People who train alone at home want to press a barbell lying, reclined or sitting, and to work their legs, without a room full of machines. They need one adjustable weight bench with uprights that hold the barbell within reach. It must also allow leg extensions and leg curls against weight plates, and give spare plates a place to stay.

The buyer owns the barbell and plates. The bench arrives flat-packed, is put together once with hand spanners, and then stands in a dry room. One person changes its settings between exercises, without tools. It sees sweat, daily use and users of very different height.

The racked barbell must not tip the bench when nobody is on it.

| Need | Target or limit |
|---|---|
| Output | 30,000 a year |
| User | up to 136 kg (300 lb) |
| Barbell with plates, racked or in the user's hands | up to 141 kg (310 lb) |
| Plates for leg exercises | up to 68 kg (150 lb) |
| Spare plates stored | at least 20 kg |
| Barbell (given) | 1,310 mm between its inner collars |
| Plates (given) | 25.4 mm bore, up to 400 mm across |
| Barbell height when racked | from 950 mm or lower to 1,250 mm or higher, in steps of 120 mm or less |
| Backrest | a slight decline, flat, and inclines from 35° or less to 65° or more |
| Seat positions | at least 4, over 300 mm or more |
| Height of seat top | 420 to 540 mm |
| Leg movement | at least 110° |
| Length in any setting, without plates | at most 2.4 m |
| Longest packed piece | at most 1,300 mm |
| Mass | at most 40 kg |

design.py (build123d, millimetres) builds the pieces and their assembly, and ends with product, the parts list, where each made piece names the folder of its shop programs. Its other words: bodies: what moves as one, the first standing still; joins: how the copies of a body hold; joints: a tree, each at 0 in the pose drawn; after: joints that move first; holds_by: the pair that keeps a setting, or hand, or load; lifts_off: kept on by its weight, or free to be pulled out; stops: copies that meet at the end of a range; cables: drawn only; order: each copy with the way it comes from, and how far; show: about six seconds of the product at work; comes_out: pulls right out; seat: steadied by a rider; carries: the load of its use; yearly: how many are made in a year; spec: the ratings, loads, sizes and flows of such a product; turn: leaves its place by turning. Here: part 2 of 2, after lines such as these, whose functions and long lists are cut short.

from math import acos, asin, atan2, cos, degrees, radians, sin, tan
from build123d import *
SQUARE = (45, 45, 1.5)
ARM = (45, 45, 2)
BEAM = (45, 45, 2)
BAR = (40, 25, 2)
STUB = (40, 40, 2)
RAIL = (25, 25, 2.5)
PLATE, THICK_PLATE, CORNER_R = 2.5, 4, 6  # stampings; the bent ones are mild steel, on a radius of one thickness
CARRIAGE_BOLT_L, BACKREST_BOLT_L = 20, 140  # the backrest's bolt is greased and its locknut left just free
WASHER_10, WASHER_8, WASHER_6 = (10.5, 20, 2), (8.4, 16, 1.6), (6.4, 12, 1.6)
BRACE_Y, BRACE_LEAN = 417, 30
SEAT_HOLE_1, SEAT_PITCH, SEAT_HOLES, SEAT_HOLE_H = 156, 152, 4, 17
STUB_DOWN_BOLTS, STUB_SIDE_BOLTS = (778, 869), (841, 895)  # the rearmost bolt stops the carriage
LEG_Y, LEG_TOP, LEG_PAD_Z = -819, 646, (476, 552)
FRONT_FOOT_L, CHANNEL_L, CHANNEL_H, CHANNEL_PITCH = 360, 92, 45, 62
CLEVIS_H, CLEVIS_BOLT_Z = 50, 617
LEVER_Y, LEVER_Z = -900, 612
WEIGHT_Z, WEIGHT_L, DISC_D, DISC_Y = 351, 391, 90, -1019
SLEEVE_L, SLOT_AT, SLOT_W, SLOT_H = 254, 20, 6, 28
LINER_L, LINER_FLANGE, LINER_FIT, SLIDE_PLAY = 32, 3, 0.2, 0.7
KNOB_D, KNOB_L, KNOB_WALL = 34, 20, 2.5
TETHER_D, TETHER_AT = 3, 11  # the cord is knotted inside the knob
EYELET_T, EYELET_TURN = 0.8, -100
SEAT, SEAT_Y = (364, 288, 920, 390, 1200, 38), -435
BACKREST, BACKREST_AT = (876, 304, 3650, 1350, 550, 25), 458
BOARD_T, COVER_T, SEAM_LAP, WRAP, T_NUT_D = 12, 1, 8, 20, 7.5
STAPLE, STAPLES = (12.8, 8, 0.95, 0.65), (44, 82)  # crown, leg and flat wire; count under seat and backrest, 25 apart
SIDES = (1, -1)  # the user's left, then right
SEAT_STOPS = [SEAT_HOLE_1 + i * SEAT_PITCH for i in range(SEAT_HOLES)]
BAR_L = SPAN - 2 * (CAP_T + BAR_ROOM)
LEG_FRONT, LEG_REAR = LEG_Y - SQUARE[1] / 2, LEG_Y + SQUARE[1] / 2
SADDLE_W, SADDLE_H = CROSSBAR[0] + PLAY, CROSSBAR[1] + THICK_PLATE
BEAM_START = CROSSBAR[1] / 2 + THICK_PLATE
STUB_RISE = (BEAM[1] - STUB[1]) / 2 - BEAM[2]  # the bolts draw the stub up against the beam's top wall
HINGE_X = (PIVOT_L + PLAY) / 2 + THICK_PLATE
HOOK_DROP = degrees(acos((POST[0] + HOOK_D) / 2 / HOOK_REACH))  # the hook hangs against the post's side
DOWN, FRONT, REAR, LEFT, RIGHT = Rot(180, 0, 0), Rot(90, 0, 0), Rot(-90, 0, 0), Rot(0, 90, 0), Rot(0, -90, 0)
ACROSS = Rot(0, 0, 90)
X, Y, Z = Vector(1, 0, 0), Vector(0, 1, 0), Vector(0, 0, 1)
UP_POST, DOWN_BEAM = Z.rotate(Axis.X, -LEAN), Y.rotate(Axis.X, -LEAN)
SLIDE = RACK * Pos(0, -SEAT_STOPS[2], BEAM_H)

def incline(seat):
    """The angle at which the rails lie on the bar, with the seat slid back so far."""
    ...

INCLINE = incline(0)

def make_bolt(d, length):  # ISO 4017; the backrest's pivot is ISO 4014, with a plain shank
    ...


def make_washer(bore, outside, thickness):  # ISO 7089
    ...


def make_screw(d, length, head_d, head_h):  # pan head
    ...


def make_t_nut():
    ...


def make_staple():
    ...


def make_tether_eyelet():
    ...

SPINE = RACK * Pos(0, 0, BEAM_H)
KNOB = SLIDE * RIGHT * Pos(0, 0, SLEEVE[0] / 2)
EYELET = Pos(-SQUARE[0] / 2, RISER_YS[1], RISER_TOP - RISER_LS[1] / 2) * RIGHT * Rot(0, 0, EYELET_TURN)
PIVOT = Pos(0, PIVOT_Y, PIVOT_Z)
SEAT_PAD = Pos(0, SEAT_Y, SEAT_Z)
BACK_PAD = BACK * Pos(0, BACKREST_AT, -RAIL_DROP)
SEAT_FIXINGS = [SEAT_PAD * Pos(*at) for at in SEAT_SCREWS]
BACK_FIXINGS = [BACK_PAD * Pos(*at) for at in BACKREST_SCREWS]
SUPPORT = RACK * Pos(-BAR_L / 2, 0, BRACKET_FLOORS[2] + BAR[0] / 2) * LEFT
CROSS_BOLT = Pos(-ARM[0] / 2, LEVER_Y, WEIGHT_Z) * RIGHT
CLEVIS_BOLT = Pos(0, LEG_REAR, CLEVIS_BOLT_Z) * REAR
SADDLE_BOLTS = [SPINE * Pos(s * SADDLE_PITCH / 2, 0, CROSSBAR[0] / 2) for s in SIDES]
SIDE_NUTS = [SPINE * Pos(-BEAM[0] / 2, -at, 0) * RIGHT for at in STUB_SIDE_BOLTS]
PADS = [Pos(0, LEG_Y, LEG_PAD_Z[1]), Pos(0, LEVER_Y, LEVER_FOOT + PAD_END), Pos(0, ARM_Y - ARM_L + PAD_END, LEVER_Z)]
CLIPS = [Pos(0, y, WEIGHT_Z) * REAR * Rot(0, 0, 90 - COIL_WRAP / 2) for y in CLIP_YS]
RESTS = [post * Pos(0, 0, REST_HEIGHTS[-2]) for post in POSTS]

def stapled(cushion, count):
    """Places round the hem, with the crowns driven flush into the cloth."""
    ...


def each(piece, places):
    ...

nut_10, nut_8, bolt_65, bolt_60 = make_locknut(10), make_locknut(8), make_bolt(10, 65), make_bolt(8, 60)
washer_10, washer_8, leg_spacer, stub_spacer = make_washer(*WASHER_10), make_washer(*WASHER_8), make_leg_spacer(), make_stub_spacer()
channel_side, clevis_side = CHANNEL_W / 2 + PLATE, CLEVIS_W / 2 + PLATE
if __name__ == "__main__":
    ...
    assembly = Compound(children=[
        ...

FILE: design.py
        *each(nut_10, [at * DOWN * Pos(0, 0, SADDLE_W + THICK_PLATE) for at in SADDLE_BOLTS]),  # Locknut M10
        *each(bolt_65, [Pos(s * CHANNEL_PITCH / 2, LEG_Y + channel_side, SQUARE[1] / 2) * REAR for s in SIDES]),  # Bolt M10x65
        *each(nut_10, [Pos(s * CHANNEL_PITCH / 2, LEG_Y - channel_side, SQUARE[1] / 2) * FRONT for s in SIDES]),  # Locknut M10

        CLEVIS_BOLT * Pos(0, 0, WASHER_10[2]) * bolt_65,  # Bolt M10x65-3
        *each(washer_10, [CLEVIS_BOLT, Pos(0, LEG_FRONT - PLATE, CLEVIS_BOLT_Z) * FRONT]),  # Washer M10
        Pos(0, LEG_FRONT - PLATE - WASHER_10[2], CLEVIS_BOLT_Z) * FRONT * nut_10,  # Locknut M10-21
        Pos(-clevis_side, LEVER_Y, LEVER_Z) * RIGHT * make_bolt(10, 70),  # Bolt M10x70
        Pos(clevis_side, LEVER_Y, LEVER_Z) * LEFT * nut_10,  # Locknut M10-22
        PIVOT * RIGHT * Pos(0, 0, HINGE_X + WASHER_10[2]) * make_bolt(10, BACKREST_BOLT_L),  # Backrest bolt
        *each(washer_10, [PIVOT * way * Pos(0, 0, HINGE_X) for way in (LEFT, RIGHT)]),  # Washer M10
        PIVOT * LEFT * Pos(0, 0, HINGE_X + WASHER_10[2]) * nut_10,  # Locknut M10-23
        *each(make_bolt(8, 55), [SPINE * Pos(0, -at, BEAM[1] / 2 + WASHER_8[2]) for at in STUB_DOWN_BOLTS]),  # Bolt M8x55
        *each(washer_8, [SPINE * Pos(0, -at, BEAM[1] / 2) for at in STUB_DOWN_BOLTS]),  # Washer M8
        *each(nut_8, [SPINE * Pos(0, -at, STUB_RISE - STUB[1] / 2) * ACROSS * DOWN for at in STUB_DOWN_BOLTS]),  # Locknut M8
        *each(bolt_60, [SPINE * Pos(BEAM[0] / 2, -at, 0) * LEFT for at in STUB_SIDE_BOLTS]),  # Bolt M8x60
        *each(washer_8, SIDE_NUTS),  # Washer M8
        *each(nut_8, [at * Pos(0, 0, WASHER_8[2]) for at in SIDE_NUTS]),  # Locknut M8
        CROSS_BOLT * Pos(0, 0, WASHER_8[2]) * bolt_60,  # Bolt M8x60-3
        *each(washer_8, [CROSS_BOLT, Pos(ARM[0] / 2, LEVER_Y, WEIGHT_Z) * LEFT]),  # Washer M8
        Pos(ARM[0] / 2 + WASHER_8[2], LEVER_Y, WEIGHT_Z) * LEFT * nut_8,  # Locknut M8-5
        *each(make_t_nut(), [at * Pos(0, 0, BOARD_T) for at in SEAT_FIXINGS + BACK_FIXINGS]),  # Tee nut
        *each(make_screw(6, 16, 12, 4.6), [at * DOWN * Pos(0, 0, THICK_PLATE) for at in SEAT_FIXINGS]),  # Screw M6x16
        *each(make_washer(*WASHER_6), [at * DOWN * Pos(0, 0, RAIL[1]) for at in BACK_FIXINGS]),  # Washer M6
        *each(make_screw(6, 40, 12, 4.6), [at * DOWN * Pos(0, 0, RAIL[1] + WASHER_6[2]) for at in BACK_FIXINGS]),  # Screw M6x40
        *each(make_staple(), [SEAT_PAD * at for at in stapled(SEAT, STAPLES[0])] + [BACK_PAD * at for at in stapled(BACKREST, STAPLES[1])]),  # Staple
        EYELET * make_tether_eyelet(),  # Tether eyelet
        EYELET * Pos(0, 0, EYELET_T) * make_screw(4.2, 16, 8, 3.5),  # Tether screw
    ])


def named(piece, *numbers):
    return [f"{piece}-{n}" for n in numbers]


def joined(kind, host, *copies):
    return [[copy, host, kind] for copy in copies]


def put(copies, way=None, travel=60):
    """A step of the assembly: the copies come from that way."""
    step = {"put": [copies] if isinstance(copies, str) else copies}
    return step if way is None else {**step, "from": way, "travel": travel}


def group(name, first, *steps):
    return {"group": name, "steps": [put(first), *steps]}


UP_RAIL, OFF_BACK, OFF_BRACE = Y.rotate(Axis.X, INCLINE), Z.rotate(Axis.X, INCLINE), Y.rotate(Axis.X, BRACE_LEAN)

# Left and right halves of the rack
joins, order = [], []

for n, side in ((1, X), (2, -X)):
    four, two = range(4 * n - 3, 4 * n + 1), (2 * n - 1, 2 * n)
    *low_brackets, top_bracket = named("Bracket" if n == 1 else "Slotted bracket", 1, 2, 3)
    joins += [  # the tongues are spot welded and all else is MIG welded, in jigs, before the powder coat
        *joined("weld", f"Post base-{n}", f"Foot plate-{n}", f"Tongue-{n}", *low_brackets, *named("Post spacer", *two)),
        *joined("weld", f"Tongue-{n}", *named("Splice spacer", *two)),
        *joined("weld", f"Upright-{n}", top_bracket),
        *joined("weld", f"Brace-{n}", f"Sole plate-{n}", f"Splice plate-{n + 2}"),
        *joined("weld", f"Rest peg-{n}", f"Rest plate-{n}", f"Rest hook-{n}"),
        *joined("weld", f"Rail-{n}", f"Hinge plate-{n}"),
        *joined("press", f"Upright-{n}", f"Post cap-{n}"),
        *joined("press", f"Rear foot-{n}", *named("Post cap", 2 * n + 1, 2 * n + 2)),
        *joined("press", f"Rail-{n}", *named("Rail cap", *two)),
        *joined("overmould", f"Clip-{n}", *named("Clip grip", *two))]
    order += [
        group(f"base {n}", f"Post base-{n}", put(named("Post spacer", *two), X, 90), put(f"Tongue-{n}", UP_POST, 80),
              put(named("Splice spacer", *two), DOWN_BEAM), put(f"Foot plate-{n}", -Z), put(low_brackets, -side)),
        group(f"upright {n}", f"Upright-{n}", put(top_bracket, -side), put(f"Post cap-{n}", UP_POST)),
        group(f"brace {n}", f"Brace-{n}", put(f"Sole plate-{n}", -Z), put(f"Splice plate-{n + 2}", -DOWN_BEAM),
              *([put(copy, OFF_BRACE) for copy in ("Doubler-2", "Storage peg-1", "Peg cap-1")] if n == 1 else [])),
        group(f"side {n}", f"Rear foot-{n}", put(f"Post cap-{2 * n + 1}", -Y), put(f"Post cap-{2 * n + 2}", Y),
              put(f"@base {n}", Z), put(f"@upright {n}", UP_POST, 160), put(f"@brace {n}", Y), put(f"Splice plate-{n}", -DOWN_BEAM),
              put(named("Carriage bolt", *four), -Z, 80), put(named("Locknut M10", *four), Z, 20),
              put(named("Locknut M10", 2 * n + 7, 2 * n + 8), side), put(named("Bolt M10x60", *two), -DOWN_BEAM, 80)),
        group(f"rest {n}", f"Rest peg-{n}", put(f"Rest plate-{n}", -Y), put(f"Rest hook-{n}", X)),
        group(f"rail {n}", f"Rail-{n}", put(f"Hinge plate-{n}", -side), put(f"Rail cap-{two[0]}", -UP_RAIL), put(f"Rail cap-{two[1]}", UP_RAIL)),
        group(f"clip {n}", f"Clip-{n}", put(named("Clip grip", *two), -Z))]
joins += [
    *joined("weld", "Doubler-2", "Brace-1", "Storage peg-1"),
    *joined("weld", "Crossbar-1", "End plate-1", "End plate-2", *named("Saddle spacer", 1, 2)),
    *joined("weld", "Beam-1", "Saddle-1"),
    *joined("weld", "Stub-1", "Doubler-1", *named("Stub spacer", 1, 2, 3, 4)),
    *joined("weld", "Front leg-1", "Doubler-1", "Clevis-1", "Foot channel-1", "Leg spacer-3"),
    *joined("weld", "Front foot-1", *named("Leg spacer", 1, 2)),
    *joined("weld", "Sleeve-1", "Front riser-1", "Rear riser-1"),
    *joined("weld", "Top tube-1", "Front riser-1", "Rear riser-1", "Pivot tube-1", "Seat plate-1", "Seat plate-2"),
    *joined("weld", "Support bar-1", "Bar core-1", "Bar pin-1", "Bar pin-2"),
    *joined("weld", "Hanging arm-1", "Forward arm-1"),
    *joined("weld", "Weight bar-1", "Stop disc-1"),
    *joined("snap", "Sleeve-1", "Liner-1", "Liner-2"),
    *joined("press", "Storage peg-1", "Peg cap-1"),
    *joined("press", "Front leg-1", "Square cap-1"),
    *joined("press", "Front foot-1", "Square cap-2", "Square cap-3"),
    *joined("press", "Hanging arm-1", "Lever cap-1", "Lever cap-2", "Lever bush-1", "Lever bush-2"),
    *joined("press", "Forward arm-1", "Lever cap-3"),
    *joined("press", "Top tube-1", "Top tube cap-1", "Top tube cap-2"),
    *joined("press", "Support bar-1", "Bar cap-1", "Bar cap-2"),
    *joined("press", "Weight bar-1", "Bumper-1"),
    *joined("overmould", "Seat pin-1", "Knob-1"),
    *joined("glue", "Seat pin-1", "Magnet-1")]
staples = named("Staple", *range(1, sum(STAPLES) + 1))
staples = {"Seat": staples[:STAPLES[0]], "Backrest": staples[STAPLES[0]:]}
for name, up, nuts in (("Seat", Z, range(1, 5)), ("Backrest", OFF_BACK, range(5, 9))):
    joins += joined("press", f"{name} board-1", *named("Tee nut", *nuts))  # held by their prongs, driven into the wood
    joins += joined("glue", f"{name} board-1", f"{name} foam-1")
    joins += joined("sew", f"{name} cover-1", f"{name} panel-1")
    order += [group(f"{name} skin", f"{name} cover-1", put(f"{name} panel-1", up)),
              group(name, f"{name} board-1", put(named("Tee nut", *nuts), up), put(f"{name} foam-1", up), put(f"@{name} skin", up, 80), put(staples[name], -up))]

# The bench's sub-assemblies, then the whole
order += [
    group("beam", "Beam-1", put("Saddle-1", DOWN_BEAM)),
    group("foot", "Front foot-1", put(named("Leg spacer", 1, 2), -Y), put("Square cap-2", -X), put("Square cap-3", X)),
    group("stub", "Stub-1", put(named("Stub spacer", 1, 2), UP_POST), put(named("Stub spacer", 3, 4), X)),
    group("leg", "Front leg-1", put("Leg spacer-3", Y), put("Doubler-1", Y), put("@stub", Y), put("Clevis-1", -Y), put("Foot channel-1", -Z),
          put("Washer M10-5", Y), put("Bolt M10x65-3", Y, 80), put("Washer M10-6", -Y, 90), put("Locknut M10-21", -Y, 90),
          put("Square cap-1", Z), put("@foot", -Z), put(named("Bolt M10x65", 1, 2), Y, 80), put(named("Locknut M10", 19, 20), -Y)),
    group("carriage", "Sleeve-1", put(["Front riser-1", "Rear riser-1"], Z), put("Top tube-1", Z), put("Pivot tube-1", Z),
          put(named("Seat plate", 1, 2), Z), put("Top tube cap-1", Y), put("Top tube cap-2", -Y),
          put("Liner-1", DOWN_BEAM), put("Liner-2", -DOWN_BEAM), put("Tether eyelet-1", -X), put("Tether screw-1", -X)),
    group("pin", "Seat pin-1", put("Knob-1", -X), put("Magnet-1", X, 80)),
    group("bar", "Support bar-1", put("Bar core-1", X, BAR_L), put(named("Bar pin", 1, 2), UP_POST), put("Bar cap-1", -X), put("Bar cap-2", X)),
    group("back", "@Backrest", put("@rail 1", -OFF_BACK), put("@rail 2", -OFF_BACK),
          put(named("Washer M6", 1, 2, 3, 4), -OFF_BACK), put(named("Screw M6x40", 1, 2, 3, 4), -OFF_BACK)),
    group("weight bar", "Weight bar-1", put("Stop disc-1", -Y, 240)),
    group("lever", "Hanging arm-1", put("Forward arm-1", -Y), put("Lever cap-1", -Z), put("Lever cap-2", Z), put("Lever cap-3", -Y),
          put("@weight bar", -Y, 100), put("Bush-1", -X), put("Washer M8-5", -X), put("Bolt M8x60-3", -X, 80),
          put("Washer M8-6", X), put("Locknut M8-5", X), put("Bumper-1", Y),
          put("Lever bush-1", -X), put("Lever bush-2", X), put("Lever axle-1", X)),
    put("Crossbar-1"), put(named("Saddle spacer", 1, 2), UP_POST), put("End plate-1", X), put("End plate-2", -X)]
for n, side in ((1, X), (2, -X)):
    order += [put(f"@side {n}", side), put(named("Bolt M10x95", 2 * n - 1, 2 * n), -side, 110),
              put(named("Washer M10", 2 * n - 1, 2 * n), side), put(named("Locknut M10", 2 * n + 11, 2 * n + 12), side)]
order += [
    put("@beam", -DOWN_BEAM), put(named("Bolt M10x75", 1, 2), UP_POST, 90), put(named("Locknut M10", 17, 18), -UP_POST),
    put("@carriage", -DOWN_BEAM, 620), put("@leg", -DOWN_BEAM, 170),
    put(named("Washer M8", 1, 2), UP_POST), put(named("Bolt M8x55", 1, 2), UP_POST, 70), put(named("Locknut M8", 1, 2), -UP_POST),
    put(named("Bolt M8x60", 1, 2), X, 70), put(named("Washer M8", 3, 4), -X), put(named("Locknut M8", 3, 4), -X), put("@pin", -X, 80),
    put("@bar", UP_POST), put("@back", Z, 130), put("Washer M10-8", -X), put("Backrest bolt-1", -X, 170),
    put("Washer M10-7", X), put("Locknut M10-23", X), put("@Seat", OFF_BACK), put(named("Screw M6x16", 1, 2, 3, 4), -Z),
    put("@lever", -Y), put("Bolt M10x70-1", -X, 80), put("Locknut M10-22", X)]
for n in (1, 2, 3):
    joins += joined("press", f"Pad tube-{n}", *named("Pad cap", 2 * n - 1, 2 * n), *named("Roller", 2 * n - 1, 2 * n))
    order += [put(f"Pad tube-{n}", X, 220), put(f"Pad cap-{2 * n - 1}", -X), put(f"Pad cap-{2 * n}", X),
              put(f"Roller-{2 * n - 1}", -X, 170), put(f"Roller-{2 * n}", X, 170)]
order += [put("@clip 2", -Y, 140), put("@clip 1", -Y)]
order += [{**put(f"@rest {n}", -DOWN_BEAM, 80), "turn": {"at": rest.position, "axis": -DOWN_BEAM, "angle": HOOK_DROP}} for n, rest in enumerate(RESTS, 1)]

MADE = {
    ("mild steel S235", "light grey paint"): [
        "Rear foot", "Foot plate", "Splice plate", "Sole plate", "End plate", "Clevis", "Foot channel", "Front foot",
        "Sleeve", "Front riser", "Rear riser", "Top tube", "Pivot tube", "Tongue", "Bracket", "Slotted bracket", "Saddle"],
    ("structural steel S355", "light grey paint"): [
        "Post base", "Upright", "Brace", "Storage peg", "Crossbar", "Stub", "Doubler", "Front leg", "Seat plate", "Rail",
        "Support bar", "Hanging arm", "Forward arm", "Weight bar", "Stop disc", "Pad tube", "Rest peg", "Rest plate", "Rest hook",
        "Beam", "Hinge plate", "Bar core", "Post spacer", "Splice spacer", "Saddle spacer", "Leg spacer", "Stub spacer"],
    ("structural steel S355", "zinc steel"): ["Lever axle", "Bush"],
    ("cold-heading steel C10C", "light grey paint"): ["Bar pin"],
    ("cold-heading steel C10C", "zinc steel"): ["Seat pin"],
    ("spring steel", "zinc steel"): ["Clip"],
    ("PA6", "black plastic"): ["Liner", "Knob"],
    ("acetal (POM)", "black plastic"): ["Lever bush"],
    ("TPE", "black rubber"): ["Post cap", "Square cap", "Lever cap", "Peg cap", "Top tube cap", "Bar cap", "Rail cap", "Pad cap", "Bumper", "Clip grip"],
    ("foam", "#55585c foam"): ["Roller", "Seat foam", "Backrest foam"],
    ("plywood", "plywood"): ["Seat board", "Backrest board"],
    ("fabric", "#55585c plastic"): ["Seat cover", "Backrest cover", "Seat panel", "Backrest panel"]}  # vinyl-coated cloth
BOUGHT = {
    **{f"Bolt {size}": f"ISO4017 {size}" for size in ("M10x60", "M10x65", "M10x70", "M10x75", "M10x95", "M8x55", "M8x60")},
    **{f"Screw {size}": f"ISO7045 {size}" for size in ("M6x16", "M6x40")},
    **{f"Locknut {size}": f"ISO10511 {size}" for size in ("M10", "M8")},
    **{f"Washer {size}": f"ISO7089 {size}" for size in ("M10", "M8", "M6")}, "Tether screw": "TAPPING 4.2x16"}
pieces = {name: {"folder": name.lower().replace(" ", "_"), "material": material, "finish": finish} for (material, finish), names in MADE.items() for name in names}
pieces |= {name: {"bought": standard} for name, standard in BOUGHT.items()}
for name, kind, length, thread in (("Carriage bolt", "short-neck carriage bolt ISO 8678", CARRIAGE_BOLT_L, 16),
                                   ("Backrest bolt", "hexagon bolt ISO 4014", BACKREST_BOLT_L, 32)):
    pieces[name] = {"bought": f"{kind} M10x{length}", "material": "steel", "finish": "zinc steel",
                    "threads": [{"male": True, "d": 10, "pitch": 1.5, "from": [0, 0, thread - length], "to": [0, 0, -length]}]}
pieces["Staple"] = {"bought": "upholstery staple 12.8 x 8", "material": "steel", "finish": "zinc steel"}
pieces["Magnet"] = {"bought": "ring magnet NdFeB 20 x 10 x 3", "material": "steel", "finish": "chrome"}
pieces["Tether eyelet"] = {"bought": "lanyard eyelet for 3 mm cord", "material": "steel", "finish": "zinc steel"}
pieces["Tee nut"] = {"bought": "four-prong T-nut DIN 1624 M6x9", "material": "steel", "finish": "zinc steel",
                     "threads": [{"male": False, "d": 6, "pitch": 1, "from": [0, 0, 1.5], "to": [0, 0, -9]}]}

SEAT_TRAVEL = [SEAT_STOPS[2] + SLEEVE_L / 2 + LINER_FLANGE + WASHER_8[1] / 2 - STUB_DOWN_BOLTS[0], SEAT_STOPS[2] - SLEEVE_L / 2 - LINER_FLANGE - BEAM_START]
BACKREST_SWING, LEVER_SWING = [-62.18, 66.7], [0, 129.4]
RAISED = 38  # past the steepest setting, and still clear of the seat
PULL, CLIP_OFF, BAR_AWAY = 60, 140, 550
product = {
    "name": "Adjustable weight bench with barbell rack",
    "yearly": 30000,
    "pieces": pieces,
    "bodies": {
        "frame": ["Beam-1"],
        "carriage": ["Sleeve-1", "Front riser-1", "Rear riser-1", "Top tube-1", "Pivot tube-1", "Seat board-1", "Seat foam-1", "Seat cover-1", "Seat panel-1",
                     "Tether screw-1", "Tether eyelet-1", *staples["Seat"], *named("Liner", 1, 2), *named("Seat plate", 1, 2), *named("Top tube cap", 1, 2),
                     *named("Tee nut", 1, 2, 3, 4), *named("Screw M6x16", 1, 2, 3, 4)],
        "seat pin": ["Seat pin-1", "Knob-1", "Magnet-1"],
        "backrest": ["Backrest board-1", "Backrest foam-1", "Backrest cover-1", "Backrest panel-1", "Rail-1", "Rail-2", "Backrest bolt-1", "Locknut M10-23",
                     *named("Hinge plate", 1, 2), *named("Washer M10", 7, 8), *staples["Backrest"], *named("Tee nut", 5, 6, 7, 8),
                     *(copy for piece in ("Rail cap", "Washer M6", "Screw M6x40") for copy in named(piece, 1, 2, 3, 4))],
        "support bar": ["Support bar-1", "Bar core-1", *named("Bar pin", 1, 2), *named("Bar cap", 1, 2)],
        "leg lever": ["Hanging arm-1", "Forward arm-1", "Weight bar-1", "Stop disc-1", "Bush-1", "Bumper-1", "Bolt M8x60-3",
                      "Locknut M8-5", *named("Washer M8", 5, 6), *named("Lever cap", 1, 2, 3), *named("Lever bush", 1, 2)],
        **{f"rollers {n}": [f"Pad tube-{n}", *named("Pad cap", 2 * n - 1, 2 * n), *named("Roller", 2 * n - 1, 2 * n)] for n in (1, 2, 3)},
        **{f"clip {n}": [f"Clip-{n}", *named("Clip grip", 2 * n - 1, 2 * n)] for n in (1, 2)},
        **{f"rest {n}": [f"Rest peg-{n}", f"Rest plate-{n}", f"Rest hook-{n}"] for n in (1, 2)}},
    "joins": joins,
    "joints": [
        # The seat reaches its rearmost hole with the bar in the top brackets; in the lower ones the bar stops the hinge plates short of it.
        {"name": "seat", "type": "slide", "on": "frame", "moves": "carriage", "at": SLIDE.position, "axis": DOWN_BEAM,
         "range": SEAT_TRAVEL, "after": {"pin": PULL, "incline": RAISED}, "holds_by": ["Seat pin-1", "Beam-1"]},
        {"name": "pin", "type": "slide", "on": "carriage", "moves": "seat pin", "at": SLIDE.position, "axis": -X,
         "range": [0, PULL], "comes_out": True, "holds_by": ["Magnet-1", "Sleeve-1"]},
        # With the bar out of its top brackets the backrest comes down through flat and decline.
        # Forward, the cushions touch a degree past the steepest setting; pushed on, their foam gives until the board meets the seat.
        {"name": "incline", "type": "hinge", "on": "carriage", "moves": "backrest", "at": PIVOT.position, "axis": X,
         "range": BACKREST_SWING, "after": {"bar": BAR_AWAY}, "holds_by": ["Support bar-1", "Rail-1"]},
        # A hand holds the bar only while it is lifted: let go, it drops back into its brackets.
        {"name": "bar", "type": "slide", "on": "frame", "moves": "support bar", "at": SUPPORT.position + X * BAR_L / 2, "axis": UP_POST,
         "range": [0, BAR_AWAY], "after": {"incline": 30}, "lifts_off": True, "comes_out": True, "holds_by": "hand"},
        {"name": "lever", "type": "hinge", "on": "frame", "moves": "leg lever", "at": [0, LEVER_Y, LEVER_Z], "axis": -X,
         "range": LEVER_SWING, "holds_by": "hand"},
        *({"name": f"rollers {n}", "type": "hinge", "on": body, "moves": f"rollers {n}", "at": PADS[n - 1].position, "axis": X}
          for n, body in enumerate(("frame", "leg lever", "leg lever"), 1)),
        {"name": "clip 1", "type": "slide", "on": "leg lever", "moves": "clip 1", "at": CLIPS[0].position, "axis": -Y,
         "range": [-53, CLIP_OFF], "comes_out": True, "holds_by": ["Clip-1", "Weight bar-1"]},
        {"name": "clip 2", "type": "slide", "on": "leg lever", "moves": "clip 2", "at": CLIPS[1].position, "axis": -Y,
         "range": [-86, CLIP_OFF], "after": {"clip 1": CLIP_OFF}, "comes_out": True, "holds_by": ["Clip-2", "Weight bar-1"]},
        # A rest is turned until its hook clears the post, then pulled out and moved to any of seven holes.
        # A hand holds it only on the way: in place, its weight keeps the hook behind the post
        *({"name": f"rest {n}", "type": "turn-slide", "on": "frame", "moves": f"rest {n}", "at": rest.position, "axis": -DOWN_BEAM,
           "range": {"slide": [0, PULL], "turn": [0, 2 * HOOK_DROP]}, "after": {f"rest {n}.turn": HOOK_DROP},
           "comes_out": True, "holds_by": "hand"} for n, rest in enumerate(RESTS, 1))],
    "stops": [
        {"joint": "seat", "at": SEAT_TRAVEL[0], "between": ["Liner-2", "Washer M8-1"]},
        {"joint": "seat", "at": SEAT_TRAVEL[1], "between": ["Liner-1", "Saddle-1"]},
        {"joint": "pin", "at": 0, "between": ["Knob-1", "Sleeve-1"]},
        {"joint": "incline", "at": BACKREST_SWING[0], "between": ["Rail-1", "Saddle-1"]},
        {"joint": "bar", "at": 0, "between": ["Support bar-1", "Bracket-3"]},
        {"joint": "lever", "at": 0, "between": ["Bumper-1", "Front leg-1"]},
        {"joint": "lever", "at": LEVER_SWING[1], "between": ["Forward arm-1", "Square cap-1"]},
        *({"joint": f"rest {n}.turn", "at": 0, "between": [f"Rest hook-{n}", f"Upright-{n}"]} for n in (1, 2))],
    "order": order,
    "cables": [{"d": TETHER_D, "finish": "black plastic", "through": [
        ["carriage", (EYELET * Pos(14, 0, 2)).position, EYELET.x_axis.direction],
        ["carriage", SLIDE.position + Vector(-80, 40, -50), -Y],
        ["seat pin", (KNOB * Pos(-TETHER_AT, 0, KNOB_L - KNOB_WALL)).position, X]]}],
    "show": [
        {"move": {"lever": 90}, "seconds": 1.1},
        {"move": {"lever": 0}, "seconds": 1.1},
        {"move": {"pin": PULL, "rest 1.turn": HOOK_DROP, "rest 2.turn": HOOK_DROP}, "seconds": 0.5},
        {"move": {"seat": -SEAT_PITCH, "incline": incline(-SEAT_PITCH) - INCLINE, "rest 1.slide": PULL, "rest 2.slide": PULL}, "seconds": 1},
        {"move": {"seat": 0, "incline": 0, "rest 1.slide": 0, "rest 2.slide": 0}, "seconds": 1},
        {"move": {"pin": 0, "rest 1.turn": 0, "rest 2.turn": 0}, "seconds": 0.5},
        {"move": {"incline": 10, "bar": BAR[0]}, "seconds": 0.6},
        {"move": {"incline": 0, "bar": 0}, "seconds": 0.6}],
    # A user of 136 kg with a barbell of 141 kg, seated or lying; that barbell on the rests; 68 kg of plates on the lever
    "carries": [{"on": ["Seat panel-1"], "newtons": 2720}, {"on": ["Backrest panel-1"], "newtons": 2185},
                {"on": ["Rest peg-1", "Rest peg-2"], "newtons": 1385}, {"on": ["Weight bar-1"], "newtons": 667}],
    "spec": {"work": [{"drive": "lever", "by": "foot", "out": "lever", "travel": 90},  # by the shins or the heels
                      {"drive": "seat", "by": "hand", "out": "seat", "travel": (SEAT_HOLES - 1) * SEAT_PITCH}]}}
